**Background**
Many players still keep a picture-tube television for shooting games. They need a wired light gun controller: a pistol-shaped hand controller that tells the game which spot on the screen it points at when the trigger is pulled. Players stand 1 to 2 m from the screen, indoors, and nothing may be fixed to the television.

**Goals**
- Trigger, four-way thumb control, two action buttons, start, select, and a reload button that the other palm can slap.
- It responds to a spot no wider than 80 mm at 2 m.
- The trigger's lower end moves 4 to 8 mm under 1.5 to 4 N. A 20 mm finger fits in front of it.
- Buttons and thumb control register after 0.5 to 1.5 mm. Opposite directions never register together.

**Constraints**
- 300,000 a year, at a factory cost of 8 US dollars or less with its cord.
- Fits a tray pocket of 280 x 200 x 45 mm, the free cord aside. At most 250 g without the cord.
- Survives 100 N on the trigger, 200 N on the reload button, 80 N on an action button and a 60 N pull on the cord.
- Connects to a USB type A port (plug face 12.0 x 4.5 mm), drawing at most 100 mA at 5 V. Taps the composite video lead through phono connectors (3.2 mm pin, 8.3 mm barrel) and passes the picture on.
- The housing is brightly coloured all over, so that nobody takes it for a firearm.

We make game accessories. We have assembly lines, plastics moulding and a toolroom, and regular suppliers of circuit boards, cable, castings, rubber, springs, stampings, optics, fasteners, printing and packaging.

**Design reasoning**

**One spot on the glass**

A picture tube draws its picture line by line. If the gun sees the beam pass the aimed spot, the time since the line pulse gives X and the count of lines gives Y. So I need one fast light sensor, the video signal and a controller with a timer. A camera would need markers round the screen, which the brief forbids, and would cost more.

The sensor must see 80 mm or less at 2 m. A plain tube could do it: two 3 mm holes 150 mm apart see 3 + 6 x 2000/150 = 83 mm. That is already too wide, and a 15.4 mm lens gathers (15.4/3)² = 26 times the light. I take a lens with a 1.8 mm aperture behind it.

A plano-convex acrylic lens of 30 mm radius has a focal length of 30/0.49 = 61 mm. The spot is 1.8 x 2000/61.7 = 58 mm, or about 70 mm with its blurred edge. A focal length of 100 mm with a 3 mm aperture sees a similar spot, but adds 39 mm to a gun that is already 250 mm long over its strain relief. That breaks the 280 mm limit.

The bright housing lets light through, so lens and aperture sit in a black ABS tunnel, with the photodiode's nose in its rear neck. Tunnel and lens are one rigid unit that both housing halves grip in vees, so the aim shouldn't wander after calibration. The diode is soldered to the main board just behind, and a shield can covers its amplifier.

**Two halves on the middle plane**

I split the housing down the middle. The openings for muzzle, trigger, thumb control, reload button and cord are then shared by the seam, and the side buttons' windows lie along the mould's pull. Each half comes from a two-plate tool without slides. A top and bottom split would need slides for the side windows, and the cost aim rules them out. The material is orange ABS, 2.2 mm thick (2.5 in the grip, 1.8 in the trigger guard), with 1.5 degrees of draft outside and 1.3 mm ribs. There is no ballast, because the limit is 250 g. At an assumed 45 s a shot, one cavity for each half runs 3,750 hours a year, so the 300,000 fit.

Six 2.6 x 10 thread-forming screws close it. The furthest two bosses are 225 mm apart, and I allow the two mouldings to differ by 0.35 mm over that length. A 5.2 boss in a 5.3 socket takes up only 0.05 a side, so just one boss, by the trigger's pivot, locates both ways. A second, over the tunnel, runs in a slot of 5.3 x 5.9 that points at the first and stops the halves turning. The other four have 5.9 sockets. None is more than 142 mm from the first, where the share is 0.22 mm against 0.35 of room. The screw holes are 3.2.

The main board, 66.5 x 39 mm, lies on the middle plane behind the tunnel. The two action buttons, one on each side of the gun, can then press opposite faces of the same board. Two small boards serve the thumb control and the reload button. Soldered link wires join them, which saves connectors but makes repair slower.

**A trigger that can be squeezed hard**

The trigger hangs from a pivot 52 mm from its lower end and turns 7 degrees, so that end moves 6.4 mm. If a rigid arm pressed the switch, 100 N at the lower end would put 100 x 52/26 = 200 N on it. I mould a tapered leaf onto the trigger instead. It bends 1.4 mm at about 2.4 N/mm, so the switch bears 3.4 N and tolerances are taken up. The hand's force goes into the rear end of the trigger's slot, which has a rib behind it. Acetal suits leaf and pivot alike, and makes them one piece.

A coil spring of 0.77 N/mm, 15.5 mm free and 11 mm fitted, gives 3.5 N at rest and 5.3 N pulled, 19.5 mm below the pivot. At the lower end that is 3.5 x 19.5/52 = 1.3 N at the start. With the switch it comes to 2.6 N at the click and 3.7 N at the stop.

**Thumb, forefinger and palm**

Nine key contacts as separate switches would strain the cost aim. Silicone domes with carbon pills, compression moulded in five mats, act as springs and contacts together. Each is 5.3 mm high and held at 4.9 under a button. The pill's gap is 1.2, so contact comes after 0.8 mm. Pegs pulled through the board hold the mats.

Rubber shouldn't carry a blow. The action buttons have legs that land on the board after 1.5 mm, and the reload button lands on webs of the housing after 2.2. Start and select are small enough to rest on their rubber. All caps are hollow ABS mouldings, gated on their hidden flanges.

The thumb control is a cross that rocks on a central pip. The pip stands on the board, so pressing the middle can't close all four contacts, and when one arm goes down the opposite one goes up. A leg in a fork keeps the cross square. The pivot is low, about 1.1 mm above the board, while the window is 10 mm above it. At 6.8 degrees the cross therefore shifts 8.9 x tan 6.8° = 1.1 mm there, and needs a visible gap of 1.2 mm all round.

**Cord**

USB and video leave the heel as a twin cord with a TPU strain relief moulded on. Its flange bears on about 82 mm² of both halves, so 60 N gives 0.7 MPa and the board's plug stays out of the load path. A bought ferrite sleeve, wrapped in foam tape, sits in the grip to damp radio noise.

**Putting it together**

The left half lies in a nest and carries everything. The mats are fitted to their boards and the lens to its tunnel first. Then follow the left action button with start and select, the main board with the tunnel, the thumb control with its board, the reload board and its button, and the cord with its ferrite. The wires are pressed into combs that keep them under the trigger and off the seam. Next come trigger and spring, then the right action button, which stands on the board by its legs. The right half and six screws close it.

**Check against the brief**

- Spot at 2 m: met, 58 mm, about 70 with its blurred edge, against 80. Sensitivity from 1 to 2 m is to be tested on real sets.
- Trigger travel: met, 6.4 mm where 4 to 8 are asked. Pull: missed at the start, 1.3 N against 1.5; it ends at 3.7 N. The spring must be softer and longer, 0.4 N/mm and 22.5 mm free: that gives 0.4 x 11.5 x 19.5/52 = 1.7 N at the start and 0.4 x 13.9 x 19.5/52 + 3.4 x 26/52 = 3.8 N at the stop. This leaves room for a spring 10% off, but the leaf's stiffness is still to be measured.
- Finger room: met, about 23 mm for a 20 mm finger.
- Registering travel, 0.5 to 1.5 mm: missed at the ends of the longer buttons. It is met at 0.8 mm on buttons pressed in the middle and about 1.3 at the end of a thumb arm, which first settles 0.3 onto its pip. Pressed at their very ends, the reload button and the action buttons tilt and need about 0.8 x 32/17 = 1.51 and 0.8 x 24/12.5 = 1.54, just over the limit. Their mats need a pill gap of 1.05, so that even on a board 0.1 too thin the worse one takes 0.75 x 24/12.5 = 1.44: to be tested.
- Opposite directions: met by the pip, which keeps all four pills 0.8 mm off the board under a press in the middle.
- Seven controls, standard plug faces (USB 12.0 x 4.5 mm, phono 3.2 pin and 8.3 barrel) and a bright housing (both halves orange): met.
- Picture passed on: by the phono T, plug to jack. The gun's video input isn't drawn yet; its load on the 75 ohm line must be worked out.
- Size: met, about 250 x 174 x 38 mm with the strain relief, in a pocket of 280 x 200 x 45.
- Mass: met by estimate, 190 g of 250; to be weighed.
- Current: met by estimate, 0.25 W / 5 V = 50 mA of 100.
- Loads of 100, 200, 80 and 60 N: to be tested.
- Cost: not costed; it must be added up against the 8 dollars, longer cord included, before release. The slide-free tools, rubber contacts, moulded lens, one-piece trigger and soldered links serve it.

Some weak spots stay open. Beside the seam's lip the right half's wall is mostly 1.0 mm or less, and under 0.4 where a panel line crosses it. The lip and its groove must stop short of those lines. The thumb control's return against friction in its seat has a small margin, so I'll try it on the first mouldings; if it sticks, the cross must be acetal. Two more can't stay either. The USB lead has no fuse or clamp diode, and a short could overheat the gun in the hand; both parts must go on the main board, where the 5 V enters. The 2 m cord has no slack for a player who stands 2 m away. It must grow to 3 m, since a gun held 1.5 m above its plugs needs √(2² + 1.5²) = 2.5 m; that adds to the cost.

The model below still has the old spring, pill gap, cord and lip, and no fuse, clamp diode, amplifier, video input or controller. All of these hold up its release.

design.py (build123d, millimetres) builds the pieces and their assembly, and ends with product, the parts list, where each made piece names the folder of its shop programs. Its other words: bodies: what moves as one, the first standing still; joins: how the copies of a body hold; joints: a tree, each at 0 in the pose drawn; stops: copies that meet at the end of a range; followers: pushed along until they touch; springs: their two ends; cables: drawn only; order: each copy with the way it comes from, and how far; show: about six seconds of the product at work; stands: false if it is held, hung or bolted down; bends: pressed aside as the other moves; in_place: wound, tied or threaded where it sits; limbs: a latch, tab or flap that bends as part of its piece; yearly: how many are made in a year; spec: the ratings, loads, sizes and flows of such a product; turn: leaves its place by turning. Part 1 of 2:

FILE: design.py
"""The seam is z = 0 of the shells, the barrel points to +x, the sights to +y."""
from functools import cache
from math import atan2, degrees, hypot, radians, tan

from build123d import *


WALL, GRIP_WALL, GUARD_WALL, RIB, CAP_WALL = 2.2, 2.5, 1.8, 1.3, 1.5
DRAFT, RIB_DRAFT = tan(radians(1.5)), tan(radians(0.6))
LIP, LIP_HIGH, LIP_PLAY = 0.9, 1.4, 0.2
LIP_GAPS = [(64, 70, 142, 102), (70, 98, 96, 110), (42, 114, 58, 139.5), (-2, 0, 53, 15), (233, 126.5, 242, 149.5), (66, 148, 82, 160), (20, 80, 48, 115)]  # at guard, trigger, pad, base, muzzle, sight and tang
PLAY, RUN = 0.1, 0.25  # a side: of what is seated, and of what moves
CRUSH, LEAD, LEAD_LONG = 0.1, 0.7, 2  # how far a crush rib stands into what it grips, and the lead-in of slots and pins
GROOVE, GROOVE_DEEP = 0.75, 0.6  # panel lines
UNDER = -0.5  # bodies start just past the seam and are trimmed to it

REAR_Z, SLIDE_Z, BODY_Z, BLOCK_Z, FRAME_Z, GUARD_Z = 19, 16.5, 15.3, 13.5, 11.5, 7.5
BRACKET_Z, CATCH_Z, PORT_Z, SIGHT_Z, RAMP_Z, BLADE_Z = 16, 15, 14.8, 4.3, 3, 2

# Outlines, anticlockwise. A corner: x, y, radius, and the bevel of the side that starts there
ON_REAR = Pos(39, 108.3) * Rot(Z=60)  # the sloping rear face, from its foot
REAR_PLATE = [(39, 108.3, 2.6), (64.3, 108.3, 3.2), (64.3, 118.5, 1.5), (86.3, 118.5, 3.2), (86.3, 144.7), tuple((ON_REAR * Pos(42, 0)).position)[:2]]
NOSE_X, NOSE_Z, NOSE_TAPER, SLIDE_LOW, SLIDE_TOP = 237, 14, 214.5, 125, 145
SLIDE = [(78, 124), (89.7, 124, 3), (98.8, 134.2, 2), (120.2, 134.2, 2), (128.5, SLIDE_LOW, 3), (NOSE_X, SLIDE_LOW), (NOSE_X, SLIDE_TOP), (141, SLIDE_TOP), (141, 138), (127.5, 138), (127.5, 144), (78, 144)]
BEVEL, BEVEL_DROP = 2.8, 3.5
BODY = [(56, 109.3, 0, BEVEL), (126.8, 109.3, 0, BEVEL), (134.5, 100.7, 0, BEVEL), (163, 100.7, 6, BEVEL), (170.7, 108.7, 2, BEVEL), (218.2, 108.7), (218.2, 137), (126.5, 137), (126.5, 143), (64, 143)]
FRAME = [(58, 73), (73, 72.6, 4), (73.3, 79.5, 6), (68.3, 87.5), (80, 87), (110, 96), (140, 96), (144.3, 93), (216, 93), (216, 121), (52, 121), (44, 104)]
GUARD = [(58, 76), (68.5, 69.5), (70.6, 74, 3.5), (84, 74, 10), (95, 70.8, 4), (135.8, 70.8, 2), (130.7, 84, 28), (137, 101), (58, 101)]
OPENING, OPENING_KNEE = [(73.5, 77.2, 12.5, 1.5), (124.3, 83.4, 10, 5.5), (124.3, 105, 11, 3), (73.5, 105, 13, 5.5)], 4.5
BLOCK = [(158, 78.3, 2.5), (200, 78.3, 200), (229.5, 83.3, 2.5), (229.5, 108.2, 2.5), (215, 109.2, 30), (158, 109.2)]
BRACKET = [(178.5, 108.4), (208.3, 108.4), (197.8, 118.3, 2), (178.5, 118.3, 2.5)]
CATCH = [(59, 72.8, 5.8), (66.5, 72.8), (71, 78.7, 1.5), (66.5, 84.7), (59, 84.7, 5.8)]
SIGHT = [(68.2, 150), (83.7, 150), (69.3, 166), (65.3, 166)]
SIGHT_CORE = [(70.5, 147), (80, 147), (71.5, 159, 0.8), (68.8, 159, 0.8)]
SIGHT_NOTCH, NOTCH_Z = (62, 162.5, 76, 168), 1.5
RAMP = [(70, 153), (98.6, 155), (98.6, 159.4), (97, 160.9), (70, 161.4)]
BLADE = [(211, 156.5), (231.5, 155), (224.5, 162, 3), (214.8, 162, 2)]
PORT, PORT_BACKING = (84, 126, 90, 136), (83.4, 124.2, 91.8, 137.8)
PANEL_BACK = [(45.8, 105.8), (45.3, 99), (43, 92.5), (36.7, 85), (29, 79.3), (23.7, 73), (16.6, 60.7), (11.2, 46.5), (7.8, 32.5), (7, 22), (7.2, 11.4)]
PANEL_CORNER = 2.2
PANEL_FRONT, CATCH_AT, CATCH_RING = [(42.3, 11.4), (47.6, 30), (61.8, 73.5), (61.8, 105.8)], (65, 78.8), 7.5

# Flowing bodies. A row: station, first edge, its shoulder, second shoulder, second edge, the shoulders' heights, crown
GRIP = [(-2, 0, 6, 48, 56, 13, 13, 2), (14, -0.5, 5.8, 48, 56.3, 13, 13, 2.2), (26, 0.2, 6, 48.3, 56.8, 13, 13.2, 2.4), (41, 2.8, 8.3, 52.7, 61.3, 13, 13.5, 2.4),
        (54, 6.8, 12.5, 57, 65.4, 13, 13.7, 2.3), (67, 12.8, 18.7, 61.2, 69.4, 13, 13.8, 2), (77, 18.8, 25.5, 63.5, 71, 13, 13.8, 1.6), (84, 24.3, 34.5, 63.6, 69.3, 13.4, 13.8, 1.1),
        (90, 26, 40.5, 63.6, 68, 13.8, 13.8, 0.8), (96, 26.2, 44, 63.6, 68, 14, 13.8, 0.6), (99.3, 27.8, 44.8, 63.6, 68, 14, 13.8, 0.6), (102.7, 37, 45.2, 63.6, 68, 14, 13.8, 0.6),
        (106, 38.4, 45.4, 63.2, 67.6, 14, 13.8, 0.6), (109.5, 39.2, 46.5, 60, 64, 14, 13.8, 0.5), (118, 46.5, 52, 59, 63, 14, 13.8, 0.4)]
ON_THUMB, THUMB, THUMB_Z = Pos(41, 92.5) * Rot(Z=22), (90, 45), 13  # the thumb's hollow: half-axes of its spindle, and its floor
HOOD = [(x, 137.3, 139, 142.3, top, 17.6, 17.8, 0.1) for x, top in ((58.6, 152.3), (78, 156.3), (98, 158.4), (114, 159.2), (128.7, 159.5))]
COLLAR = [(x, 128, 131, 146, 156.3, 14, 14.4, 0.1) for x in (120, 142)]
RING = [(x, 128, 131, 145, 155.8, 14, 14.6, 0.1) for x in (184, 196)]
FRONT_HOOD = [(x, 130, 133, 144.5, top, z - 0.5, z, 0.1) for x, top, z in ((188.5, 158.3, 15.8), (206, 158.1, 15.8), (222, 157, 14.8), (236.6, 154.4, 13.2))]
SEAMS = [(HOOD, (63.8, 144.9)), (HOOD, (104.5, 138.6)), (FRONT_HOOD, (206, 145.2))]
BLADE_SEAM, TUBE_SEAM = (218.3, 158), (229, 110, 124.6)

# Round bodies along the barrel: axis y, radius, from x, to x
AXIS_Y, MUZZLE_R, MUZZLE_X, MUZZLE_BORE = 138, 12, 240.5, 16
BARREL, MUZZLE, TUBE, NUB = (AXIS_Y, 14.9, 132, 194), (AXIS_Y, MUZZLE_R, 226, MUZZLE_X), (121, 9.5, 208, 235.3), (95, 5.4, 221, 235.4)
TUBE_THROAT = (214, 121, 232.5, 133)
ROD, ROD_SLEEVE, ROD_Z = (141.4, 1.4, 127, 140.3), (141.4, 2, 126, 132.2), 14.2
PORT_BOLT, PORT_BOLT_Z = (131, 6.5, 82, 89), 9.7
SCALLOP_AT, SCALLOP_R = (223.5, 124.3, 18.5), 6.3

# Dummy plates and fasteners
OVAL_AT, OVAL, OVAL_RIVETS = (148.6, 114), (22.4, 8), (14.5, 13.6)
RIVETS = [(69.7, 160.4, SIGHT_Z, 3.4), (110.5, 148, 15.4, 4.3), (69.3, 92, 9.3, 2.6), (132, 99, FRAME_Z, 2.6), (183.5, 114.2, BRACKET_Z, 3.2), (195.6, 114.2, BRACKET_Z, 3.2)]
BOLTS, BOLT_D, BOLT_KEY = [(177.5, 103), (209.3, 103)], 5.2, 2.2

# Screws, TAPPING 2.6 x 10; each enters its boss by 8, and its tip stays 0.6 or more off the floor
SCREWS = [(11.3, 26.5), (43.4, 29.4), (77, 141.6), (126.3, 77.8), (197.7, 152.3), (209.2, 91.4)]
SCREW_D, SCREW_LONG, HEAD_D, HEAD_HIGH, WELL_D = 2.6, 10, 4.9, 2.15, 6.1
SEAT_Z, WELL_FLOOR, WELL_WALL, BOSS_D, PILOT_END, CLEAR_D = 5.1, 2, 1.5, 5.2, 1.7, 3.2  # the drafted pilot hole is 2.1 at the thread
SPIGOT, FLOAT = 2, 0.3  # each boss enters its well so far; a slotted or wide socket has so much more room each way, for uneven shrinkage
REGISTER, SLOTTED = SCREWS[2], SCREWS[4]  # the bosses by the trigger's pivot and over the light tunnel set the halves in register

# The cord leaves square to the heel
CORD_AT, CORD_ANGLE = (4.8, 7.8), 230
ON_HEEL = Pos(*CORD_AT) * Rot(Z=CORD_ANGLE)
BASE_Y, TOE_Y, BASE_EDGE, GATE_X = 2.7, 7.4, 1, 15
heel = lambda y: (CORD_AT[0] - (y - CORD_AT[1]) * tan(radians(CORD_ANGLE)), y)
BASE = [heel(BASE_Y), (33.5, BASE_Y), (45.5, TOE_Y), (54.8, TOE_Y, 3), (90, 55), (90, 114), (-20, 114), heel(28)]
USB_CORD, VIDEO_CORD = 4.6, 3
TWIN = [(USB_CORD, VIDEO_CORD / 2 - 0.2), (VIDEO_CORD, 0.2 - USB_CORD / 2)]  # the two leads: diameter, offset
CORES = [(TWIN[1][1], z) for z in (-0.6, 0.6)] + [(TWIN[0][1] + y, z) for y in (-0.6, 0.6) for z in (-0.6, 0.6)]  # screen, video, +5 V, data, data, ground
USB_GRIP, TEE_D, TEE_LONG, TEE_STEM = 28, 12, 26, 18
RELIEF_LONG, RELIEF_ROOT, RELIEF_TIP, RELIEF_RIBS, RELIEF_BEAD = 17, 13.2, 10.4, 6, 2.1
RELIEF_NECK, RELIEF_NECK_LONG, RELIEF_FLANGE = 9.6, WALL + 2 * PLAY, (15, 10.6, 2)
CORD_ENDS = (-6, RELIEF_LONG + 0.5)
ON_FERRITE, FERRITE, FOAM, FOAM_SQUEEZED = Pos(31, 49) * Rot(Z=68), (16, 9, 17), 2, 1.4

# Combs in the left shell hold the wires down, under the trigger and away from the seam. A comb: x, y, heading
GRIP_COMBS, PAD_COMB = [(50, 84, 62), (64.5, 113.5, 62), (83, 122.5, 40)], (77.5, 136.9, 5)
WIRE_D, COMB_TOP, COMB_FLOOR = 1, 4, 8.6
COMB_SLOTS = [side * (WIRE_D + RIB) / 2 for side in (-1, 1)]

# Key mats and buttons. In silicone of 50 Shore A a dome folds at 1.4 N and lands at 1 N
BOARD = 1.6  # ordered to 0.1 either way
MAT, DOME_HIGH, DOME_BORE, DOME_TOP, SKIRT, PILL_D, PILL_HIGH, PILL_GAP = 1, 5.3, 8, 5.5, 0.4, 3.5, 0.5, 1.2
PRELOAD, FLANGE, MAT_WIDE, MAT_EAR = 0.4, 1.2, 11, 4
PEG_HOLE, PEG_BULB, PEG_TAIL = 1.6, 2.2, (1.1, 4)  # a peg is drawn through the board by its tail
KEY_TRAVEL = PILL_GAP - PRELOAD  # until the pill lands on the board; a harder press only squashes the rubber
SKIRT_TOP, KEY_FOOT = MAT + PILL_GAP + 0.1, DOME_HIGH - PRELOAD
KEY_Z = BOARD / 2 + KEY_FOOT
SIDE_AT, SIDE_KEY, SIDE_TOP = (108.7, 122.5), (22.6, 13.8), 16.9
SIDE_LEGS, LEG_WIDE, SIDE_STOP = [(2.5, 6.5), (-2.5, -6.5)], 4.4, 1.5  # the legs' pins run in the board, and their shoulders land on it after 1.5
MENU_PITCH, MENU_KEY, MENU_TOP = 12, (5.4, 5.4), 16.7
MENU_DOMES = [(-MENU_PITCH / 2, 0), (MENU_PITCH / 2, 0)]
GRIP_KEY_X, GRIP_KEY_Y, GRIP_KEY, GRIP_KEY_HIGH, GRIP_LUG = 35.3, 11, (30.6, 13), 11.6, 1.6
KEY_PEGS, MENU_PEGS, PAD_PEGS = [(7, 3.5), (-7, -3.5)], [(0, 3.3), (0, -3.3)], [(6.5, 6.5), (-6.5, -6.5)]
PAD_SPAN, PAD_ARM, PAD_PROUD, PAD_UP = 19.5, 6, 5, 21.5
PAD_DEEP, PAD_HUB, PAD_FLANGE, PAD_GAP, PAD_TILT, PAD_TURN, PAD_MAT, DOME_RING = 10, 9.5, 13, 1.2, 6.8, 0.8, 26, 8  # on its pip, the pad closes a dome at 5.7 degrees of tilt; let go, it rises 0.3 into its seat
PIP_D, PIP_HOLE = 3, 2  # the pad's round pip stands in a hole of its board
PAD_KEY_AT, PAD_KEY_D, PAD_KEY_ARM, FORK_D = (5, 14.8), 2.4, (2.6, 1.8), 1.8  # a leg beside the board runs in a fork, level with the pivot, and keeps the pad square
PAD_PIVOT = (PIP_D ** 2 - PIP_HOLE ** 2) ** 0.5 / 2
PAD_DOMES = [(DOME_RING, 0), (-DOME_RING, 0), (0, DOME_RING), (0, -DOME_RING)]

# Boards, each in its own frame
MAIN_BOARD, MAIN_POSTS, POST_WIDE, PIN_D = (97.5, 108, 164, 147), [(101.5, 111), (111, 143), (130, 111.5), (159.5, 125)], 5, 2
PIN_HOLE = PIN_D + 2 * PLAY
both_keys = lambda places: [(SIDE_AT[0] + x, SIDE_AT[1] + side * y) for x, y in places for side in (1, -1)]
MAIN_GUIDES, MAIN_PEGS = MAIN_POSTS + both_keys(SIDE_LEGS), both_keys(KEY_PEGS) + [(OVAL_AT[0] + x, OVAL_AT[1] + y) for x, y in MENU_PEGS]
PAD_ENDS, PAD_TAB, PAD_WIDE = (-15, 21), 8, 13
PAD_EDGE = [(PAD_ENDS[0], PAD_TAB), (-11.5, PAD_TAB), (-6, PAD_WIDE), (15, PAD_WIDE), (18, 10), (19, PAD_TAB), (PAD_ENDS[1], PAD_TAB)]
PAD_BOARD = [(x, -y) for x, y in PAD_EDGE] + PAD_EDGE[::-1]
GRIP_BOARD, SLOT_DEEP, PAD_BRACE, GRIP_BRACE = (24, 18), 1.6, (-4, PAD_DEEP + 2), (-8.5, KEY_FOOT - 2.2)  # the grip's webs stop a slammed button after 2.2
PAD_LEDGES, GRIP_LEDGES = (-3, 12), (-6, 6)  # thin ribs under the boards' edges
WIRE_PITCH, WIRE_HOLE = 3.6, 0.6
PAD_WIRES = [(16, (k - 2.5) * WIRE_PITCH) for k in range(6)]
PAD_NETS = "UP DOWN LEFT RIGHT TRIGGER GND"
GRIP_WIRES = [(-9, 5.4 - k * WIRE_PITCH) for k in range(2)]
MAIN_PAD_WIRES = [(117 + k * WIRE_PITCH, 144.3) for k in range(6)]
MAIN_GRIP_WIRES = [(131.4 + k * WIRE_PITCH, 139.5) for k in range(2)]
SHIELD_AT, SHIELD, SHIELD_SHEET = (151, AXIS_Y), (13.66, 12.7, 2.54), 0.2  # a standard one-piece board shield over the amplifier
SOCKET_AT, SOCKET, SOCKET_HOLE, PLUG_LONG, PLUG_GRIP = (104, 139), (7.6, 13.9, 4.8), 0.75, 7, 0.06
WAYS, CONTACT, CONTACT_REACH = [(2.5 - k) * 2 for k in range(6)], 0.5, 5
SOCKET_PINS = [(SOCKET_AT[0], SOCKET_AT[1] + y) for y in WAYS]
ON_PAD = ON_REAR * Pos(PAD_UP, -PAD_DEEP)
ON_GRIP_KEY = Pos(GRIP_KEY_X, GRIP_KEY_Y + KEY_FOOT) * Rot(Z=180)
FACING = Rot(X=-90)  # stands a piece's z along the y of such a frame

# Trigger
TRIGGER_BACK, TRIGGER_FRONT, TRIGGER_Z, WEB_Z = 81.4, 91.3, 3.8, 1.6
TRIGGER = [(99.4, 77.8, 1.5), (90.6, 94, 22), (TRIGGER_FRONT, 105, 20), (TRIGGER_FRONT, 116, 1), (TRIGGER_BACK, 116, 1), (TRIGGER_BACK, 100, 4), (88.2, 86, 14)]
TRIGGER_PANEL, TRIGGER_SLOT = [(94, 81.5), (88.2, 94.5, 22), (88.8, 103.4, 0.6), (78, 103.4), (78, 81.5)], (98, 94, 108)  # the slot: lower y, front x, upper y
FRONT_STOP = (TRIGGER_FRONT, 106.6, 95.2, 108.6)
TRIGGER_POCKET = (83.2, 105.3, 89.5, 118)
REAR_STOP, STOP_ROUND = (66, 103.8, 80, 105.3), 1  # a rib in line with the pull, and the radius over its face
PIVOT, PIVOT_D, PIVOT_BORE, PIVOT_LONG, HUB, STROKE = (78, 131), 5, 2.4, 11, 3.8, 7  # the pivot lies nearly level with the switch's top, so that the push is square
SPRING_Y, SPRING_D, SPRING_WIRE, SPRING_COILS, SPRING_FITTED, SPRING_FREE = 111.5, 5.4, 0.5, 7, 11, 15.5
SEAT_X, SPRING_PEG, POCKET_LONG = TRIGGER_BACK - SPRING_FITTED, 5, 4
SWITCH_UP, SWITCH_HIGH, SWITCH_BODY, SWITCH_TRAVEL = -8, 5, 3.1, 1  # long-travel tactile switch 6 x 6 x 5
FINGER_D, FINGER_Z, FINGER_ROOT, FINGER_THICK, OVERTRAVEL = 3, 2.5, 6, (2.2, 1.3), 1.4  # the finger is a leaf of 2.4 N/mm, which bends by the overtravel
PULLED = Pos(*PIVOT) * Rot(Z=-STROKE) * Pos(-PIVOT[0], -PIVOT[1])
ON_SWITCH = ON_PAD * Pos(SWITCH_UP, -BOARD) * Rot(X=90)
FINGER = (PULLED.inverse() * ON_SWITCH * Pos(0, 0, SWITCH_HIGH - SWITCH_TRAVEL - OVERTRAVEL + FINGER_D / 2)).position - Vector(PIVOT)
ON_FINGER = Pos(*PIVOT) * Rot(Z=degrees(atan2(FINGER.Y, FINGER.X)))

# Optics: the lens has a focal length of 61 and throws the screen onto the aperture
LENS_D, LENS_RIM, LENS_R, LENS_GRIP, GATE_FLAT, APERTURE = 17, 1.6, 30, 0.08, 0.3, 1.8
LENS_X = MUZZLE_X - WALL - 2 * MUZZLE_R * DRAFT - LENS_RIM
TUNNEL_LONG, TUNNEL_MOUTH, TUNNEL_REAR, TUNNEL_NECK, TUNNEL_WALL, NECK_LONG, DIODE_D, DIODE_LONG = 60, 19, 11, 8, 1.3, 8, 5, 8.6
SHOULDER_X, SADDLE_X = LENS_X - TUNNEL_LONG, 211
SADDLE_D = TUNNEL_REAR + (TUNNEL_MOUTH - TUNNEL_REAR) * (SADDLE_X - SHOULDER_X) / (TUNNEL_LONG + LENS_RIM)
DIODE_X, DIODE_LAP = SHOULDER_X - 0.6 - DIODE_LONG, 4


def box(x0, y0, x1, y1, radius=0.0):
    return [(x0, y0, radius), (x1, y0, radius), (x1, y1, radius), (x0, y1, radius)]


def around(at, size, more=0.0, radius=0.0):
    """A rectangle about a point, larger by more on each side."""
    a, b = size[0] / 2 + more, size[1] / 2 + more
    return box(at[0] - a, at[1] - b, at[0] + a, at[1] + b, min(radius, a, b))


def oval(at, size, more=0.0):
    return around(at, size, more, max(size))


def moved_in(corners, insets):
    """The corners of an anticlockwise polygon, each side moved in by its inset."""
    points = [Vector(*c[:2]) for c in corners]
    normals = [Vector(a.Y - b.Y, b.X - a.X).normalized() for a, b in zip(points, points[1:] + points[:1])]
    moved = []
    for k, p in enumerate(points):
        m, n, d, e = normals[k - 1], normals[k], insets[k - 1], insets[k]
        moved.append(p + (m + n) * ((d + e) / 2 / (1 + m.dot(n))) + (m - n) * ((d - e) / 2 / max(1 - m.dot(n), 1e-9)))
    return moved


def outline(corners, z, inset=0.0, bevel=0.0):
    """An outline as a wire at height z, moved in by inset and by that share of each side's bevel."""
    corners = [(*c, 0, 0)[:4] for c in corners]
    insets = [inset + bevel * c[3] for c in corners]
    points, bends, edges = [p + Vector(0, 0, z) for p in moved_in(corners, insets)], [], []
    for k, p in enumerate(points):
        u, v = (points[k - 1] - p).normalized(), (points[(k + 1) % len(points)] - p).normalized()
        shrink = max(insets[k - 1], insets[k]) * (1 if v.cross(u).Z > 0 else -1)
        reach = corners[k][2] and max(corners[k][2] - shrink, 0.3) / tan(radians(u.get_angle(v)) / 2)
        bends.append((p + u * reach, -u, p + v * reach))
    for k, (start, way, end) in enumerate(bends):
        if (start - bends[k - 1][2]).length > 1e-5:
            edges.append(Edge.make_line(bends[k - 1][2], start))
        if start != end:
            edges.append(Edge.make_tangent_arc(start, way, end))
    return Wire(edges)


def pad(corners, top, wall=0.0, edge=0.0, drop=0.0):
    """A drafted block on an outline, its top edge rounded, or bevelled over drop. With wall: the room inside it."""
    knee = top - drop - 0.45 * wall
    levels = [(UNDER, 0), (knee, 0), (top - wall, (top - wall - knee) / drop)] if drop else [(UNDER, 0), (top - wall, 0)]
    block = Solid.make_loft([outline(corners, z, wall + z * DRAFT, share) for z, share in levels], ruled=True)
    return block.fillet(edge - wall / 2, block.faces().sort_by(Axis.Z)[-1].edges()) if edge > wall else block


def prism(corners, tip, root=20, draft=RIB_DRAFT):
    """A rib, slot or cap: it has the outline at height tip, and widens with its draft toward root."""
    return Solid.make_loft([outline(corners, tip), outline(corners, root, -abs(root - tip) * draft)], ruled=True)


def post(at, d, tip, root=20, draft=RIB_DRAFT):
    """A round boss, pin or hole, likewise."""
    base = Plane((*at, tip), z_dir=(0, 0, root - tip))
    return Solid.make_cone(d / 2, d / 2 + abs(root - tip) * draft, abs(root - tip), base) if draft else Solid.make_cylinder(d / 2, abs(root - tip), base)


def pin(at, d, tip, root=20, lead=LEAD, long=LEAD_LONG):
    """A post whose end tapers by lead a side over long."""
    knee = tip + long * (1 if root > tip else -1)
    return post(at, d, knee, root) + post(at, d - 2 * lead, tip, knee, lead / long)

def flared_slot(corners, fit, mouth):
    """A drafted slot down to the wall: it has the outline at height fit, and a lead-in at height mouth."""
    levels = [(mouth - LEAD_LONG, 2 * LEAD), (mouth + LEAD_LONG, 0), (20, 0)]
    return Solid.make_loft([outline(corners, z, (z - fit) * RIB_DRAFT - more) for z, more in levels], ruled=True)


def flared_hole(at, d, floor, mouth):
    """A drafted socket, d across at its floor, with a chamfer at height mouth."""
    return post(at, d, floor, mouth - 1) + post(at, d, mouth + 1, mouth - 1, LEAD)


def even(rows, count=45):
    """Rows at even steps, on curves that pass through the given ones and never overshoot them."""
    spans = [hypot(b[0] - a[0], b[1] - a[1]) for a, b in zip(rows, rows[1:])]
    rates = [[(v - u) / h for u, v in zip(a, b)] for a, b, h in zip(rows, rows[1:], spans)]
    slopes = [rates[0], *([2 * p * q / (p + q) if p * q > 0 else 0 for p, q in zip(a, b)] for a, b in zip(rates, rates[1:])), rates[-1]]
    out = []
    for i in range(count + 1):
        s, k = i * sum(spans) / count, 0
        while k < len(spans) - 1 and s > spans[k]:
            s, k = s - spans[k], k + 1
        t, h = s / spans[k], spans[k]
        out.append([a + t * t * (3 - 2 * t) * (b - a) + t * (1 - t) * h * ((1 - t) * p - t * q) for a, b, p, q in zip(rows[k], rows[k + 1], slopes[k], slopes[k + 1])])
    return out


def swell(rows, along, wall=0.0, edge=0.0):
    """A smooth body through rows along "x" or "y": two round flanks and a crown. With wall: the room inside it."""
    sections, wires, last = [], [], len(rows) - 1
    for k, (at, a, b, c, d, hb, hc, crown) in enumerate(rows):
        before, after = rows[max(k - 1, 0)], rows[min(k + 1, last)]
        ra, rd = ((after[i] - before[i]) / (after[0] - before[0]) for i in (1, 4))
        sa, sd = hypot(1, ra), hypot(1, rd)
        shift = wall * ((k == 0) - (k == last) or -ra / sa)
        poles = [(d, -1), (d - hc * DRAFT * sd, 0.8 * hc), (c, hc), ((b + c) / 2, (hb + hc) / 2 + 2 * crown), (b, hb), (a + hb * DRAFT * sa, 0.8 * hb), (a, -1)]
        poles = moved_in(poles, [wall * sd - rd * shift, wall, wall, wall, wall, wall / sa, 0])
        sections.append([at + shift, *(p.X for p in poles[::-1]), *(p.Y for p in poles[::-1])])
    sections = even(sections) if along == "y" else sections
    for row in sections:
        lean = DRAFT * ((row is sections[0]) - (row is sections[-1]))
        poles = [(u, row[0] + lean * z, z) if along == "y" else (row[0] + lean * z, u, z) for u, z in zip(row[1:8], row[8:])]
        wires.append(Wire([*(Edge.make_bezier(*poles[i:i + 3]) for i in (0, 2, 4)), Edge.make_line(poles[6], poles[0])]))
    body = Solid.make_loft(wires)
    ends = [body.faces().sort_by(Axis.X)[k] for k in (0, -1)]
    return body.fillet(edge, [e for f in ends for e in f.edges().sort_by(Axis.Z)[1:]]) if edge > wall else body


def barrel(y, radius, x0, x1, wall=0.0, edge=0.0, z=0.0):
    """A cylinder along x with slightly coned ends, the front one rounded. With wall: the room inside it."""
    r, x0, x1 = radius - wall, x0 + wall, x1 - wall
    with BuildPart() as part:
        with BuildSketch(Plane((0, y, z), x_dir=(1, 0, 0), z_dir=(0, 1, 0))) as side:
            Polygon((x0, 0), (x1, 0), (x1 - 2 * r * DRAFT, r), (x0 + 2 * r * DRAFT, r), align=None)
            if edge > wall:
                fillet(side.vertices().group_by(Axis.Y)[-1].sort_by(Axis.X)[-1], edge - wall)
        revolve(axis=Axis((0, y, z), (1, 0, 0)))
    return part.part


def opening(wall=0.0):
    """What is cut away inside the trigger guard, bevelled toward the frame's face."""
    levels = [(-2, 0), (OPENING_KNEE - 0.3 * wall, 0), (FRAME_Z + 1 - 0.3 * wall, 1)]
    return Solid.make_loft([outline(OPENING, z, -wall - z * DRAFT, -share) for z, share in levels], ruled=True)


def slide(wall=0.0):
    """The slide plate, which tapers toward the muzzle and has a scallop under it."""
    taper = Vector(NOSE_X - NOSE_TAPER, 0, NOSE_Z - SLIDE_Z)
    with BuildPart() as plate:
        add(pad(SLIDE, SLIDE_Z, wall, 0.4))
        split(bisect_by=Plane((NOSE_TAPER, AXIS_Y, SLIDE_Z - wall), z_dir=taper.cross(Vector(0, 1, 0))), keep=Keep.BOTTOM)
        with BuildSketch(Plane(SCALLOP_AT, x_dir=taper, z_dir=(0, 1, 0))):
            SlotCenterPoint((10, 0), (0, 0), 2 * (SCALLOP_R + wall))
            split(bisect_by=Plane.XZ)
        revolve(axis=Axis(SCALLOP_AT, taper), mode=Mode.SUBTRACT)
    return plate.part


@cache
def grip(wall=0.0):
    """The grip, hollowed for the thumb. With wall: the room inside it."""
    with BuildPart() as spindle:
        with BuildSketch():
            Ellipse(THUMB[0] + wall, THUMB[1] + wall)
            split(bisect_by=Plane.XZ)
        revolve(axis=Axis.X)
    return swell(GRIP, "y", wall) - ON_THUMB * Pos(0, 0, THUMB_Z + THUMB[1]) * spindle.part


@cache
def form(wall=0.0):
    """Half of the gun without its small detail. With wall: the room inside it."""
    with BuildPart() as part:
        add(pad(FRAME, FRAME_Z, wall, 0.4))
        if not wall:
            add(pad(GUARD, GUARD_Z, edge=0.8))
        add(opening(wall), mode=Mode.SUBTRACT)
        add(pad(BODY, BODY_Z, wall, drop=BEVEL_DROP))
        add(pad(BLOCK, BLOCK_Z, wall, 1.5))
        add(pad(REAR_PLATE, REAR_Z, wall, 2))
        add(slide(wall))
        for size in (BARREL, MUZZLE, TUBE, NUB):
            add(barrel(*size, wall, 0.9))
        if wall:
            add(pad(box(*TUBE_THROAT), TUBE[1] - wall - 0.5))
        for rows in (HOOD, COLLAR, RING, FRONT_HOOD):
            add(swell(rows, "x", wall, 1))
        handle = (grip(wall and GRIP_WALL) & pad(BASE, 20, wall)).solid()
        rim = handle.edges().filter_by(GeomType.BSPLINE).filter_by(lambda e: e.bounding_box().max.Y < 2 * TOE_Y and e.bounding_box().size.X > 0.5)
        add(handle if wall else handle.fillet(BASE_EDGE, rim))
    return part.part


def seam(x, y0, y1=170):
    """The blade that scribes a panel line across a round body."""
    return prism(box(x - GROOVE / 3, y0, x + GROOVE / 3, y1), -2)


def rivet(x, y, z, d):
    return Pos(x, y, z - 0.4 * d) * Solid.make_sphere(hypot(d / 2, 0.4 * d))


@cache
def skin():
    """The outside of either half, with its grip panel, sights, plates, panel lines and dummy fasteners."""
    with BuildPart() as panel:
        with BuildSketch(Plane.XY.offset(FRAME_Z - 2)) as face:
            with BuildLine():
                Spline(*PANEL_BACK)
                Polyline(PANEL_BACK[-1], *PANEL_FRONT, PANEL_BACK[0])
            make_face()
            fillet(face.vertices().group_by(Axis.Y)[0], PANEL_CORNER)
            with Locations(CATCH_AT):
                Circle(CATCH_RING, mode=Mode.SUBTRACT)
        extrude(amount=10, dir=(0, 0, 1))
        add(Pos(0, 0, -GROOVE_DEEP) * grip(), mode=Mode.SUBTRACT)
    lines = [seam(*at) - swell(rows, "x", GROOVE_DEEP) for rows, at in SEAMS] + [seam(*TUBE_SEAM) - barrel(*TUBE, GROOVE_DEEP)]
    moat = Solid.extrude(Face(outline(CATCH, CATCH_Z - 2, -GROOVE)), (0, 0, 3))
    port = prism(box(*PORT), PORT_Z) - pad(REAR_PLATE, REAR_Z)
    blade = pad(BLADE, BLADE_Z, edge=0.6) - (seam(*BLADE_SEAM) - pad(BLADE, BLADE_Z, GROOVE_DEEP))
    with BuildPart() as part:
        add(form())
        add([panel.part, *lines, moat, port], mode=Mode.SUBTRACT)
        add([pad(CATCH, CATCH_Z, edge=0.8), pad(SIGHT, SIGHT_Z, edge=0.4), pad(RAMP, RAMP_Z, edge=0.4), blade, pad(BRACKET, BRACKET_Z, edge=0.4),
             barrel(*PORT_BOLT, edge=0.4, z=PORT_BOLT_Z), *(barrel(*size, edge=0.4, z=ROD_Z) for size in (ROD, ROD_SLEEVE)),
             *(rivet(*size) for size in RIVETS), *(rivet(x, y, BODY_Z, 2.4) for x, y, _ in around(OVAL_AT, OVAL_RIVETS))])
        with BuildSketch(Plane.XY.offset(BODY_Z)):
            with Locations(OVAL_AT):
                SlotOverall(*OVAL)
                SlotOverall(OVAL[0] - 2 * GROOVE, OVAL[1] - 2 * GROOVE, mode=Mode.SUBTRACT)
        with BuildSketch(Plane.XY.offset(BLOCK_Z)):
            with Locations(*BOLTS):
                Circle(BOLT_D / 2)
                Circle(BOLT_D / 2 - GROOVE, mode=Mode.SUBTRACT)
                RegularPolygon(BOLT_KEY / 2, 6, major_radius=False)
        extrude(amount=-GROOVE_DEEP, mode=Mode.SUBTRACT)
    return part.part


def bore(place, d, x0, x1):
    """A round seat along the x of a frame in the seam."""
    return place * Solid.make_cylinder(d / 2, x1 - x0, Plane.YZ.offset(x0))


def slotted_posts(place, ends, half_wide, brace, ledges, edge):
    """Two channels that take the ends of a board across the seam, each on a web that spans brace, and ledges under the board's edge. Crush ribs hold its back on the cheeks."""
    x0, x1 = ends[0] - 2 * PLAY, ends[1] + 2 * PLAY
    slot = flared_slot(box(x0, -BOARD, x1, RUN), half_wide, PLAY)
    y0, y1 = -BOARD - RIB, RUN + RIB
    posts = [[(x0 - RIB, brace[0]), (x0, brace[0]), (x0, y0), (x0 + SLOT_DEEP, y0), (x0 + SLOT_DEEP, y1), (x0, y1), (x0, brace[1]), (x0 - RIB, brace[1])]]
    posts.append([(x0 + x1 - x, y) for x, y in posts[0][::-1]])
    ribs = [pin((x, 0.42 - CRUSH), 0.8, half_wide - 4, lead=0.35, long=3) for x in (x0 + 1, x1 - 1)]
    rests = [prism(box(x - RIB / 2, y0, x + RIB / 2, y1), edge + 2 * PLAY) for x in ledges]
    return [place * part for part in (*(prism(corners, PLAY) - slot for corners in posts), *ribs, *rests)]


def saddle(x, d):
    """A rib that ends at x, whose vee grips the light tunnel where it is d across."""
    vee = Pos(x, AXIS_Y) * Rot(X=45) * Solid.make_box(4 * RIB, d - 2 * CRUSH, d - 2 * CRUSH, Plane((-2 * RIB, CRUSH - d / 2, CRUSH - d / 2)))
    return prism(box(x - RIB, AXIS_Y - d / 2 - 5, x, AXIS_Y + 20), PLAY) - vee


def comb(x, y, turn):
    """A rib with two slots, into which the wires are pressed."""
    slots = [prism(around((0, at), (3 * RIB, WIRE_D - PLAY)), COMB_FLOOR, 0) for at in COMB_SLOTS]
    return Pos(x, y) * Rot(Z=turn) * (prism(around((0, 0), (RIB, 3 * RIB + 2 * WIRE_D)), COMB_TOP) - slots)


def spring_rib(x):
    """The rib from x on that keeps the trigger spring in its pocket."""
    return prism(box(x, SPRING_Y - RIB / 2, SEAT_X + POCKET_LONG, SPRING_Y + RIB / 2), SPRING_D / 2 + RUN)


def cross(at, wide, tip):
    return prism(around(at, (wide, RIB)), tip) + prism(around(at, (RIB, wide)), tip)


def collar(at, key):
    """The tube that guides a side button, and its window."""
    return prism(oval(at, key, RUN + RIB), KEY_Z + FLANGE), prism(oval(at, key, RUN), BODY_Z, 0)


@cache
def inside():
    """The room in either half, less the ribs that hold the works, with the openings that the seam splits."""
    low, high = (tuple((PULLED * Pos(TRIGGER_BACK, y)).position)[:2] for y in TRIGGER_SLOT[::2])
    slot = prism([low, (TRIGGER_SLOT[1], low[1]), (TRIGGER_SLOT[1], high[1]), high], TRIGGER_Z + 2 * RUN, -1)  # its rear end stops the pulled trigger
    slot = slot.fillet(STOP_ROUND, slot.faces().sort_by(Axis.Z)[-1].edges().sort_by(Axis.X)[:1])
    socket = post(PIVOT, PIVOT_D + RUN + 2 * RIB, FINGER_Z + RUN) + prism(box(PIVOT[0], PIVOT[1] - RIB / 2, PORT[0], PIVOT[1] + RIB / 2), COMB_FLOOR)
    outer, hole, long = FERRITE
    ribs = [prism(around((x, 0), size), hole / 2 + 0.5) for x, size in ((0, (long + 6, RIB)), (-long / 3, (RIB, outer + 2 * FOAM)), (long / 3, (RIB, outer + 2 * FOAM)))]
    cradle = ON_FERRITE * (ribs[0] + ribs[1:] - bore(Pos(), outer + 2 * FOAM_SQUEEZED, -long / 2 - RUN, long / 2 + RUN))
    key_rear = GRIP_KEY_X - GRIP_KEY[0] / 2 - RUN
    ledge = prism(box(key_rear - RIB, BASE_Y, key_rear, GRIP_KEY_Y - FLANGE), PLAY)
    guide, window = collar(SIDE_AT, SIDE_KEY)
    with BuildPart() as room:
        add([form(WALL), pad(GUARD, GUARD_Z - 0.2, GUARD_WALL) - opening(GUARD_WALL), pad(SIGHT_CORE, SIGHT_Z - WALL), pad(CATCH, CATCH_Z - 0.4, WALL)])
        add([prism(box(*REAR_STOP), PLAY), socket - flared_hole(PIVOT, PIVOT_D, 21, FINGER_Z + RUN), cradle, ledge, guide, prism(box(*PORT_BACKING), PORT_Z - WALL),
             saddle(SHOULDER_X - RUN, TUNNEL_NECK), saddle(SADDLE_X, SADDLE_D), *slotted_posts(ON_PAD, PAD_ENDS, PAD_TAB, PAD_BRACE, PAD_LEDGES, PAD_WIDE),
             *slotted_posts(ON_GRIP_KEY, (-GRIP_BOARD[0] / 2, GRIP_BOARD[0] / 2), GRIP_BOARD[1] / 2, GRIP_BRACE, GRIP_LEDGES, GRIP_BOARD[1] / 2)], mode=Mode.SUBTRACT)
        add([window, slot, prism(box(*SIGHT_NOTCH), NOTCH_Z, -1),
             *(ON_PAD * prism(around((0, PAD_DEEP), (a + 2 * PAD_GAP, 2 * WALL + 2)), b / 2 + PAD_GAP, -1) for a, b in ((PAD_SPAN, PAD_ARM), (PAD_ARM, PAD_SPAN))),
             prism(around((GRIP_KEY_X, GRIP_KEY_Y / 2), (GRIP_KEY[0] + 2 * (RUN + PLAY), GRIP_KEY_Y)), GRIP_KEY[1] / 2 + RUN + PLAY, -1),
             ON_PAD * Pos(0, PAD_PIVOT) * Solid.make_sphere(PAD_HUB + RUN), bore(ON_HEEL, RELIEF_NECK - 2 * PLAY, -WALL - 1, 1), bore(Pos(0, AXIS_Y), MUZZLE_BORE, LENS_X, MUZZLE_X + 1)])
        add(prism(box(*FRONT_STOP), PLAY), mode=Mode.SUBTRACT)
    return room.part


def lip(more=0.0):
    """The strips along the longer walls on which the lip stands, wider by more for its rebate."""
    room, strips = form(WALL).split(Plane.XY).faces().sort_by(Axis.Z)[0], []
    for edge in room.edges().filter_by(lambda e: e.length > 12):
        steps = 1 if edge.length - (edge @ 1 - edge @ 0).length < 0.001 else round(edge.length / 5)
        end = (1.5 - more) / edge.length
        spots = [end + (1 - 2 * end) * k / steps for k in range(steps + 1)]
        out = Vector(0, 0, -1 if room.is_inside(edge @ 0.5 + (edge % 0.5).cross(Vector(0, 0, 0.5))) else 1)
        near, far = ([edge @ t + (edge % t).cross(out) * d for t in spots] for d in (PLAY - 3.5 * more, PLAY + LIP + more))
        sides = [Edge.make_spline(side) if steps > 1 else Edge.make_line(*side) for side in (near, far)]
        strips.append(Face(Wire([sides[0], Edge.make_line(near[-1], far[-1]), sides[1], Edge.make_line(far[0], near[0])])))
    with BuildSketch() as band:
        add(strips)
        add([Face(outline(box(*gap), 0, more)) for gap in LIP_GAPS], mode=Mode.SUBTRACT)
    return band.sketch

def boss_socket(at, floor):
    """The chamfered socket of a boss: close at the register, slotted toward it over the light tunnel, and wide at the other four."""
    close, mouth = BOSS_D + PLAY, floor - SPIGOT
    if at == SLOTTED:
        hole = Plane(at, x_dir=Vector(at) - Vector(REGISTER)) * prism(oval((0, 0), (close + 2 * FLOAT, close)), floor, 0)
    else:
        hole = post(at, close if at == REGISTER else close + 2 * FLOAT, floor, 0)
    return hole + post(at, close, mouth + 1, mouth - 1, LEAD)


@cache
def right_half():
    """The right shell's outside, its room, and what stands proud of the seam."""
    under = SEAT_Z - WELL_FLOOR
    wells = [post(at, WELL_D + 2 * WELL_WALL, under) + post(at, BOSS_D + 2 * RIB, under - SPIGOT, SEAT_Z)
             - boss_socket(at, under) - post(at, CLEAR_D, 0, SEAT_Z + 1, 0) for at in SCREWS]
    posts = [cross(at, POST_WIDE, BOARD / 2 + LEAD_LONG) for at in MAIN_POSTS]
    points = [pin((x + side * (POST_WIDE - RIB) / 2, y), RIB - 2 * PLAY, BOARD / 2 - CRUSH / 2, BOARD + LEAD_LONG, 0.3, 1) for x, y in MAIN_POSTS for side in (-1, 1)]  # they crush onto the main board
    with BuildPart() as outside:
        add(skin())
        add([post(at, WELL_D, SEAT_Z) for at in SCREWS], mode=Mode.SUBTRACT)
    with BuildPart() as room:
        add(inside())
        add([*wells, *posts, *points, spring_rib(SEAT_X + LEAD)], mode=Mode.SUBTRACT)
        extrude(Pos(0, 0, LIP_HIGH + 2 * PLAY) * lip(LIP_PLAY), 2 * LIP_HIGH, dir=(0, 0, -1))
    return outside.part, room.part, []


@cache
def left_half():
    """The same of the left shell, seen mirrored."""
    bosses = [post(at, BOSS_D, WELL_FLOOR - SEAT_Z) - post(at, PILOT_END, 20, -SEAT_Z) for at in SCREWS]
    posts = [cross(at, POST_WIDE, BOARD / 2) + pin(at, PIN_D, -BOARD / 2 - 1.5, BOARD, 0.5, 1.5) for at in MAIN_POSTS]
    half, top = SPRING_D / 2 + 2 * RUN, -SPRING_D / 2 - LEAD_LONG
    pocket = prism(box(SEAT_X - RIB, SPRING_Y - half - RIB, SEAT_X + POCKET_LONG, SPRING_Y + half + RIB), top) - flared_slot(box(SEAT_X, SPRING_Y - half, TRIGGER_BACK, SPRING_Y + half), SPRING_D / 2, top)
    fork = [ON_PAD * pin((PAD_KEY_AT[0] + side * ((PAD_KEY_D + FORK_D) / 2 + RUN), PAD_PIVOT), FORK_D, PAD_WIDE + RUN, lead=0.5, long=1) for side in (-1, 1)]
    guides, windows = zip(*(collar((OVAL_AT[0] + x, OVAL_AT[1]), MENU_KEY) for x, _ in MENU_DOMES))
    with BuildPart() as room:
        add(inside())
        add([*bosses, *posts, *guides, *fork, pocket, spring_rib(SEAT_X - 1), *(comb(*at) for at in [*GRIP_COMBS, PAD_COMB])], mode=Mode.SUBTRACT)
        add(list(windows))
    with BuildPart() as proud:
        extrude(lip(), LIP_HIGH, dir=(0, 0, -1))
        add([piece.split(Plane.XY, Keep.BOTTOM) for piece in [*bosses, *posts, pocket]])
    return skin(), room.part, proud.solids()


def shell(outside, room, proud):
    with BuildPart() as part:
        add(outside)
        add(room, mode=Mode.SUBTRACT)
        split(bisect_by=Plane.XY)
        if proud:
            add(proud)
    return part.part


def make_right_shell():
    return shell(*right_half())


def make_left_shell():
    return shell(*left_half()).mirror(Plane.XY)


def make_trigger():
    """A rimmed blade on a thin neck; the cored hub carries the pivot pegs and the tapered leaf that presses the switch."""
    neck = [(TRIGGER_BACK + 0.7, 114), (TRIGGER_FRONT - 0.7, 114), (TRIGGER_FRONT - 0.7, 119, 6), (PIVOT[0] + 2.2, PIVOT[1] + 2), (PIVOT[0] - 1, PIVOT[1] - 2), (TRIGGER_BACK + 0.7, 118.5, 4)]
    side = [(FINGER.length, FINGER_THICK[1] / 2), (FINGER_ROOT - 1, FINGER_THICK[0] / 2, 4), (1.8, HUB, HUB), (-HUB, HUB, HUB)]
    bore = SPRING_D - 2 * SPRING_WIRE
    with BuildPart() as trigger:
        add(pad(TRIGGER, TRIGGER_Z, edge=0.6))
        add([prism(TRIGGER_PANEL, WEB_Z), prism(box(*TRIGGER_POCKET, 1), WEB_Z)], mode=Mode.SUBTRACT)
        add([pad(neck, WEB_Z), pin(PIVOT, PIVOT_D, PIVOT_LONG, UNDER, long=1)])
        with Locations(ON_FINGER):
            add([pad(side + [(x, -y, *r) for x, y, *r in side[::-1]], FINGER_Z), post((FINGER.length, 0), FINGER_D, FINGER_Z + PLAY, UNDER, 0)])
        with Locations(Plane.YZ.offset(TRIGGER_BACK) * Pos(SPRING_Y, 0)):  # the spring's end coil sticks on the root of this peg
            add(pin((0, 0), bore - PLAY / 2, -SPRING_PEG, 1, long=SPRING_PEG - 1))
        add(post(PIVOT, PIVOT_BORE, 2 * UNDER), mode=Mode.SUBTRACT)
        split(bisect_by=Plane.XY)
        mirror(about=Plane.XY)
    return trigger.part


def make_trigger_spring():
    """The room that the fitted coil takes: 0.77 N/mm, 3.5 N at rest and 5.3 N when pulled"""
    with BuildPart() as spring:
        with BuildSketch():
            Circle(SPRING_D / 2)
            Circle(SPRING_D / 2 - SPRING_WIRE, mode=Mode.SUBTRACT)
        extrude(amount=SPRING_FITTED)
    return spring.part


def button(size, high, radius, edge, flange):
    """A hollow cap on a flange; its foot, at z = 0, stands on a dome, by a cross of ribs from wall to wall if it is wide."""
    with BuildPart() as cap:
        add(prism(around((0, 0), size, radius=radius), high, 0))
        fillet(cap.faces().sort_by(Axis.Z)[-1].edges(), edge)
        add(prism(around((0, 0), flange, radius=radius + FLANGE), FLANGE, 0))
        add(prism(around((0, 0), size, -CAP_WALL, max(radius - CAP_WALL, 1)), high - CAP_WALL - 0.2, -1), mode=Mode.SUBTRACT)
        if min(size) > 2 * DOME_TOP:
            add([prism(around((0, 0), rib), 0, high - 1) for rib in ((size[0] - CAP_WALL, RIB), (RIB, size[1] - CAP_WALL))])
    return cap.part


def make_side_button():
    """Two legs, on one diagonal so that A and B pass each other, set it on the board and end its stroke."""
    with BuildPart() as cap:
        add(button(SIDE_KEY, SIDE_TOP - KEY_Z, max(SIDE_KEY), 1.6, [v + 2 * FLANGE for v in SIDE_KEY]))
        for at in SIDE_LEGS:
            add([prism(around(at, (LEG_WIDE, CAP_WALL + PLAY)), SIDE_STOP - KEY_FOOT, FLANGE / 2), pin(at, CAP_WALL, -KEY_FOOT - BOARD, SIDE_STOP - KEY_FOOT, 0.3, 0.6)])
    return cap.part


def make_menu_button():
    return button(MENU_KEY, MENU_TOP - KEY_Z, max(MENU_KEY), 1, [v + 2 * FLANGE for v in MENU_KEY])


def make_grip_button():
    return button(GRIP_KEY, GRIP_KEY_HIGH, 2, 1.2, (GRIP_KEY[0] + 2 * GRIP_LUG, GRIP_KEY[1] + FLANGE))


def make_direction_pad():
    """A cored cross on a diamond flange, which clears the shell when two domes are pressed. The board's face is z = 0; pip and hub are round about one pivot."""
    top, half, reach = PAD_DEEP + PAD_PROUD, PAD_ARM / 2 - CAP_WALL, PAD_SPAN / 2 - CAP_WALL
    arm = [(PAD_ARM / 2, -PAD_ARM / 2), (PAD_SPAN / 2, -PAD_ARM / 2, 1.2), (PAD_SPAN / 2, PAD_ARM / 2, 1.2)]
    arms = [(*tuple(Vector(x, y).rotate(Axis.Z, turn))[:2], *r) for turn in range(0, 360, 90) for x, y, *r in arm]
    pocket = prism([(2, -0.6), (2.9, -half), (reach, -half), (reach, half), (2.9, half), (2, 0.6)], top - CAP_WALL, 0)
    (x, y), (wide, deep) = PAD_KEY_AT, PAD_KEY_ARM
    with BuildPart() as key:
        add(prism(arms, top, KEY_FOOT))
        fillet(key.faces().sort_by(Axis.Z)[-1].edges(), 0.8)
        add(prism([(PAD_FLANGE, 0, 4), (0, PAD_FLANGE, 4), (-PAD_FLANGE, 0, 4), (0, -PAD_FLANGE, 4)], KEY_FOOT + FLANGE, KEY_FOOT))
        add((Pos(0, 0, PAD_PIVOT) * Solid.make_sphere(PAD_HUB)).split(Plane.XY.offset(KEY_FOOT)))
        with BuildSketch(Plane.XZ):
            SlotCenterPoint((0, KEY_FOOT), (0, PAD_PIVOT), PIP_D)
            split(bisect_by=Plane.YZ)
        revolve(axis=Axis.Z)
        add([prism(box(x - wide / 2, 4, x + wide / 2, y + PAD_KEY_D / 2 + PLAY, 1.2), KEY_FOOT - deep, KEY_FOOT), post(PAD_KEY_AT, PAD_KEY_D, PAD_PIVOT - 3, KEY_FOOT - 1)])
        with PolarLocations(0, 4):
            add(pocket, mode=Mode.SUBTRACT)
    return key.part


def key_mat(sheet, domes, pegs):
    """A silicone sheet on z = 0 with folding domes, a vent groove from each, and pegs whose bulbs catch behind the board."""
    r, top, pill, (tail, long) = DOME_BORE / 2, DOME_TOP / 2, PILL_GAP + PILL_HIGH, PEG_TAIL
    with BuildPart() as dome:
        with BuildSketch(Plane.XZ):
            Polygon((0, pill), (PILL_D / 2, pill), (PILL_D / 2, SKIRT_TOP), (top - 0.3, SKIRT_TOP), (r, MAT - 0.2), (r, 0), (r + SKIRT, 0), (r + SKIRT, MAT),
                    (top, SKIRT_TOP + SKIRT), (top, DOME_HIGH), (0, DOME_HIGH), align=None)
        revolve(axis=Axis.Z)
    with BuildPart() as peg:
        with BuildSketch(Plane.XZ):
            Polygon((0, 0), (0, -BOARD - long), (tail / 2, -BOARD - long), (tail / 2, -BOARD - 1.5), (PEG_BULB / 2, -BOARD - 0.3), (PEG_BULB / 2, -BOARD),
                    (PEG_HOLE / 2, -BOARD), (PEG_HOLE / 2, 0), align=None)
        revolve(axis=Axis.Z)
    with BuildPart() as mat:
        extrude(sheet, MAT)
        with Locations(*domes):
            Cylinder(r + SKIRT / 2, 3 * MAT, mode=Mode.SUBTRACT)
            add(dome.part)
        for x, y in domes:
            with Locations(Pos(x, y) * Rot(Z=90 * (abs(y) > abs(x)))):
                Box(2 * DOME_BORE, 1, 0.8, mode=Mode.SUBTRACT)
        with Locations(*pegs):
            add(peg.part)
        if len(domes) == 4:
            Hole(2.2)  # for the pad's pip
    return mat.part


def make_key_mat():
    """Round, with two slanted ears, so that the pegs of the mat on the board's other face come out beside it."""
    with BuildSketch() as sheet:
        Circle(MAT_WIDE / 2)
        SlotCenterPoint((0, 0), KEY_PEGS[0], MAT_EAR)
    return key_mat(sheet.sketch, [(0, 0)], KEY_PEGS)


def make_menu_mat():
    return key_mat(RectangleRounded(MENU_PITCH + MAT_WIDE, MAT_WIDE, 2), MENU_DOMES, MENU_PEGS)


def make_pad_mat():
    return key_mat(Circle(PAD_MAT / 2), PAD_DOMES, PAD_PEGS)


def make_carbon_pill():
    with BuildPart() as pill:
        with BuildSketch(Plane.XY.offset(PILL_GAP)):
            Circle(PILL_D / 2)
        extrude(amount=PILL_HIGH)
    return pill.part


def make_lens():
    """Plano-convex, with a rim that has a flat for the gate; the plane side is z = 0."""
    clear = MUZZLE_BORE / 2 - 0.3
    with BuildPart() as lens:
        with BuildSketch(Plane.XZ):
            with BuildLine():
                crown = (0, LENS_RIM + LENS_R - (LENS_R ** 2 - clear ** 2) ** 0.5)
                Polyline(crown, (0, 0), (LENS_D / 2, 0), (LENS_D / 2, LENS_RIM), (clear, LENS_RIM))
                RadiusArc((clear, LENS_RIM), crown, -LENS_R)
            make_face()
        revolve(axis=Axis.Z)
        split(bisect_by=Plane.YZ.offset(LENS_D / 2 - GATE_FLAT), keep=Keep.BOTTOM)
    return lens.part


def make_light_tunnel():
    """A black cone from the lens, which is pressed into its mouth, back to the aperture at z = 0,"""
    rear, neck, socket, seat, end = TUNNEL_REAR / 2, TUNNEL_NECK / 2, DIODE_D / 2 + 2 * PLAY, (LENS_D - LENS_GRIP) / 2, TUNNEL_LONG + LENS_RIM
    with BuildPart() as tunnel:
        with BuildSketch(Plane.XZ):
            Polygon((APERTURE / 2, 0), (socket - 0.1, 0), (socket, -NECK_LONG), (neck - 0.1, -NECK_LONG), (neck, 0), (rear, 0), (TUNNEL_MOUTH / 2, end), (seat + 0.2, end), (seat, end - 0.3),
                    (seat, TUNNEL_LONG), (MUZZLE_BORE / 2, TUNNEL_LONG), (rear - TUNNEL_WALL, TUNNEL_WALL), (APERTURE / 2 + 0.5, TUNNEL_WALL), align=None)
        revolve(axis=Axis.Z)
    return tunnel.part


def make_strain_relief():
    """A ribbed cone along z; behind the heel's face at z = 0, a neck that the shells clamp, and a flange."""
    back = RELIEF_NECK_LONG
    radius = lambda z: (RELIEF_ROOT + (RELIEF_TIP - RELIEF_ROOT) * z / RELIEF_LONG) / 2
    with BuildPart() as relief:
        with BuildSketch(Plane.XZ):
            Polygon((0, -back), (RELIEF_NECK / 2, -back), (RELIEF_NECK / 2, 0), (radius(0) - 0.6, 0), (radius(RELIEF_LONG) - 0.6, RELIEF_LONG), (0, RELIEF_LONG), align=None)
            for k in range(RELIEF_RIBS):
                z = RELIEF_BEAD / 2 + k * (RELIEF_LONG - RELIEF_BEAD) / (RELIEF_RIBS - 1)
                with Locations((radius(z) - 2, z)):
                    RectangleRounded(4, RELIEF_BEAD, 0.9)
        revolve(axis=Axis.Z)
        with BuildSketch(Plane.XY.offset(-back)):
            RectangleRounded(RELIEF_FLANGE[1], RELIEF_FLANGE[0], 3)
        extrude(amount=-RELIEF_FLANGE[2])
        add(make_cord(), mode=Mode.SUBTRACT)
    return relief.part


def make_cord():
    """The length of the twin cord over which the strain relief is moulded."""
    with BuildPart() as cord:
        with BuildSketch(Plane.XY.offset(CORD_ENDS[0])):
            for d, x in TWIN:
                with Locations((x, 0)):
                    Circle(d / 2)
        extrude(amount=CORD_ENDS[1] - CORD_ENDS[0])
    return cord.part


def board(corners, holes):
    """A bare board, its underside at z = 0; holes are (diameter, places)."""
    with BuildPart() as part:
        with BuildSketch():
            add(Face(outline(corners, 0)))
            for d, places in holes:
                with Locations(*places):
                    Circle(d / 2, mode=Mode.SUBTRACT)
        extrude(amount=BOARD)
    return part.part


def make_main_board():
    return board(box(*MAIN_BOARD, 1.5), [(PIN_HOLE, MAIN_GUIDES), (PEG_HOLE, MAIN_PEGS), (WIRE_HOLE, MAIN_PAD_WIRES + MAIN_GRIP_WIRES), (SOCKET_HOLE, SOCKET_PINS)])


def make_pad_board():
    return board(PAD_BOARD, [(PEG_HOLE, PAD_PEGS), (WIRE_HOLE, PAD_WIRES), (PIP_HOLE, [(0, 0)])])


def make_grip_board():
    return board(around((0, 0), GRIP_BOARD), [(PEG_HOLE, KEY_PEGS), (WIRE_HOLE, GRIP_WIRES)])


def make_screw():
    with BuildPart() as screw:
        with BuildSketch(Plane.XZ) as side:
            Polygon((0, -SCREW_LONG), (0.25, -SCREW_LONG), (SCREW_D / 2, 2.1 - SCREW_LONG), (SCREW_D / 2, 0), (HEAD_D / 2, 0), (HEAD_D / 2, HEAD_HIGH), (0, HEAD_HIGH), align=None)
            fillet(side.vertices().group_by(Axis.Y)[-1].sort_by(Axis.X)[-1], 1.1)
        revolve(axis=Axis.Z)
        for turn in (0, 90):  # cross recess
            with BuildSketch(Plane.XZ.rotated((0, 0, turn))):
                Polygon((-1.5, HEAD_HIGH), (-0.4, 0.5), (0.4, 0.5), (1.5, HEAD_HIGH), align=None)
            extrude(amount=0.3, both=True, mode=Mode.SUBTRACT)
    return screw.part


ON_Z = (Align.CENTER, Align.CENTER, Align.MIN)
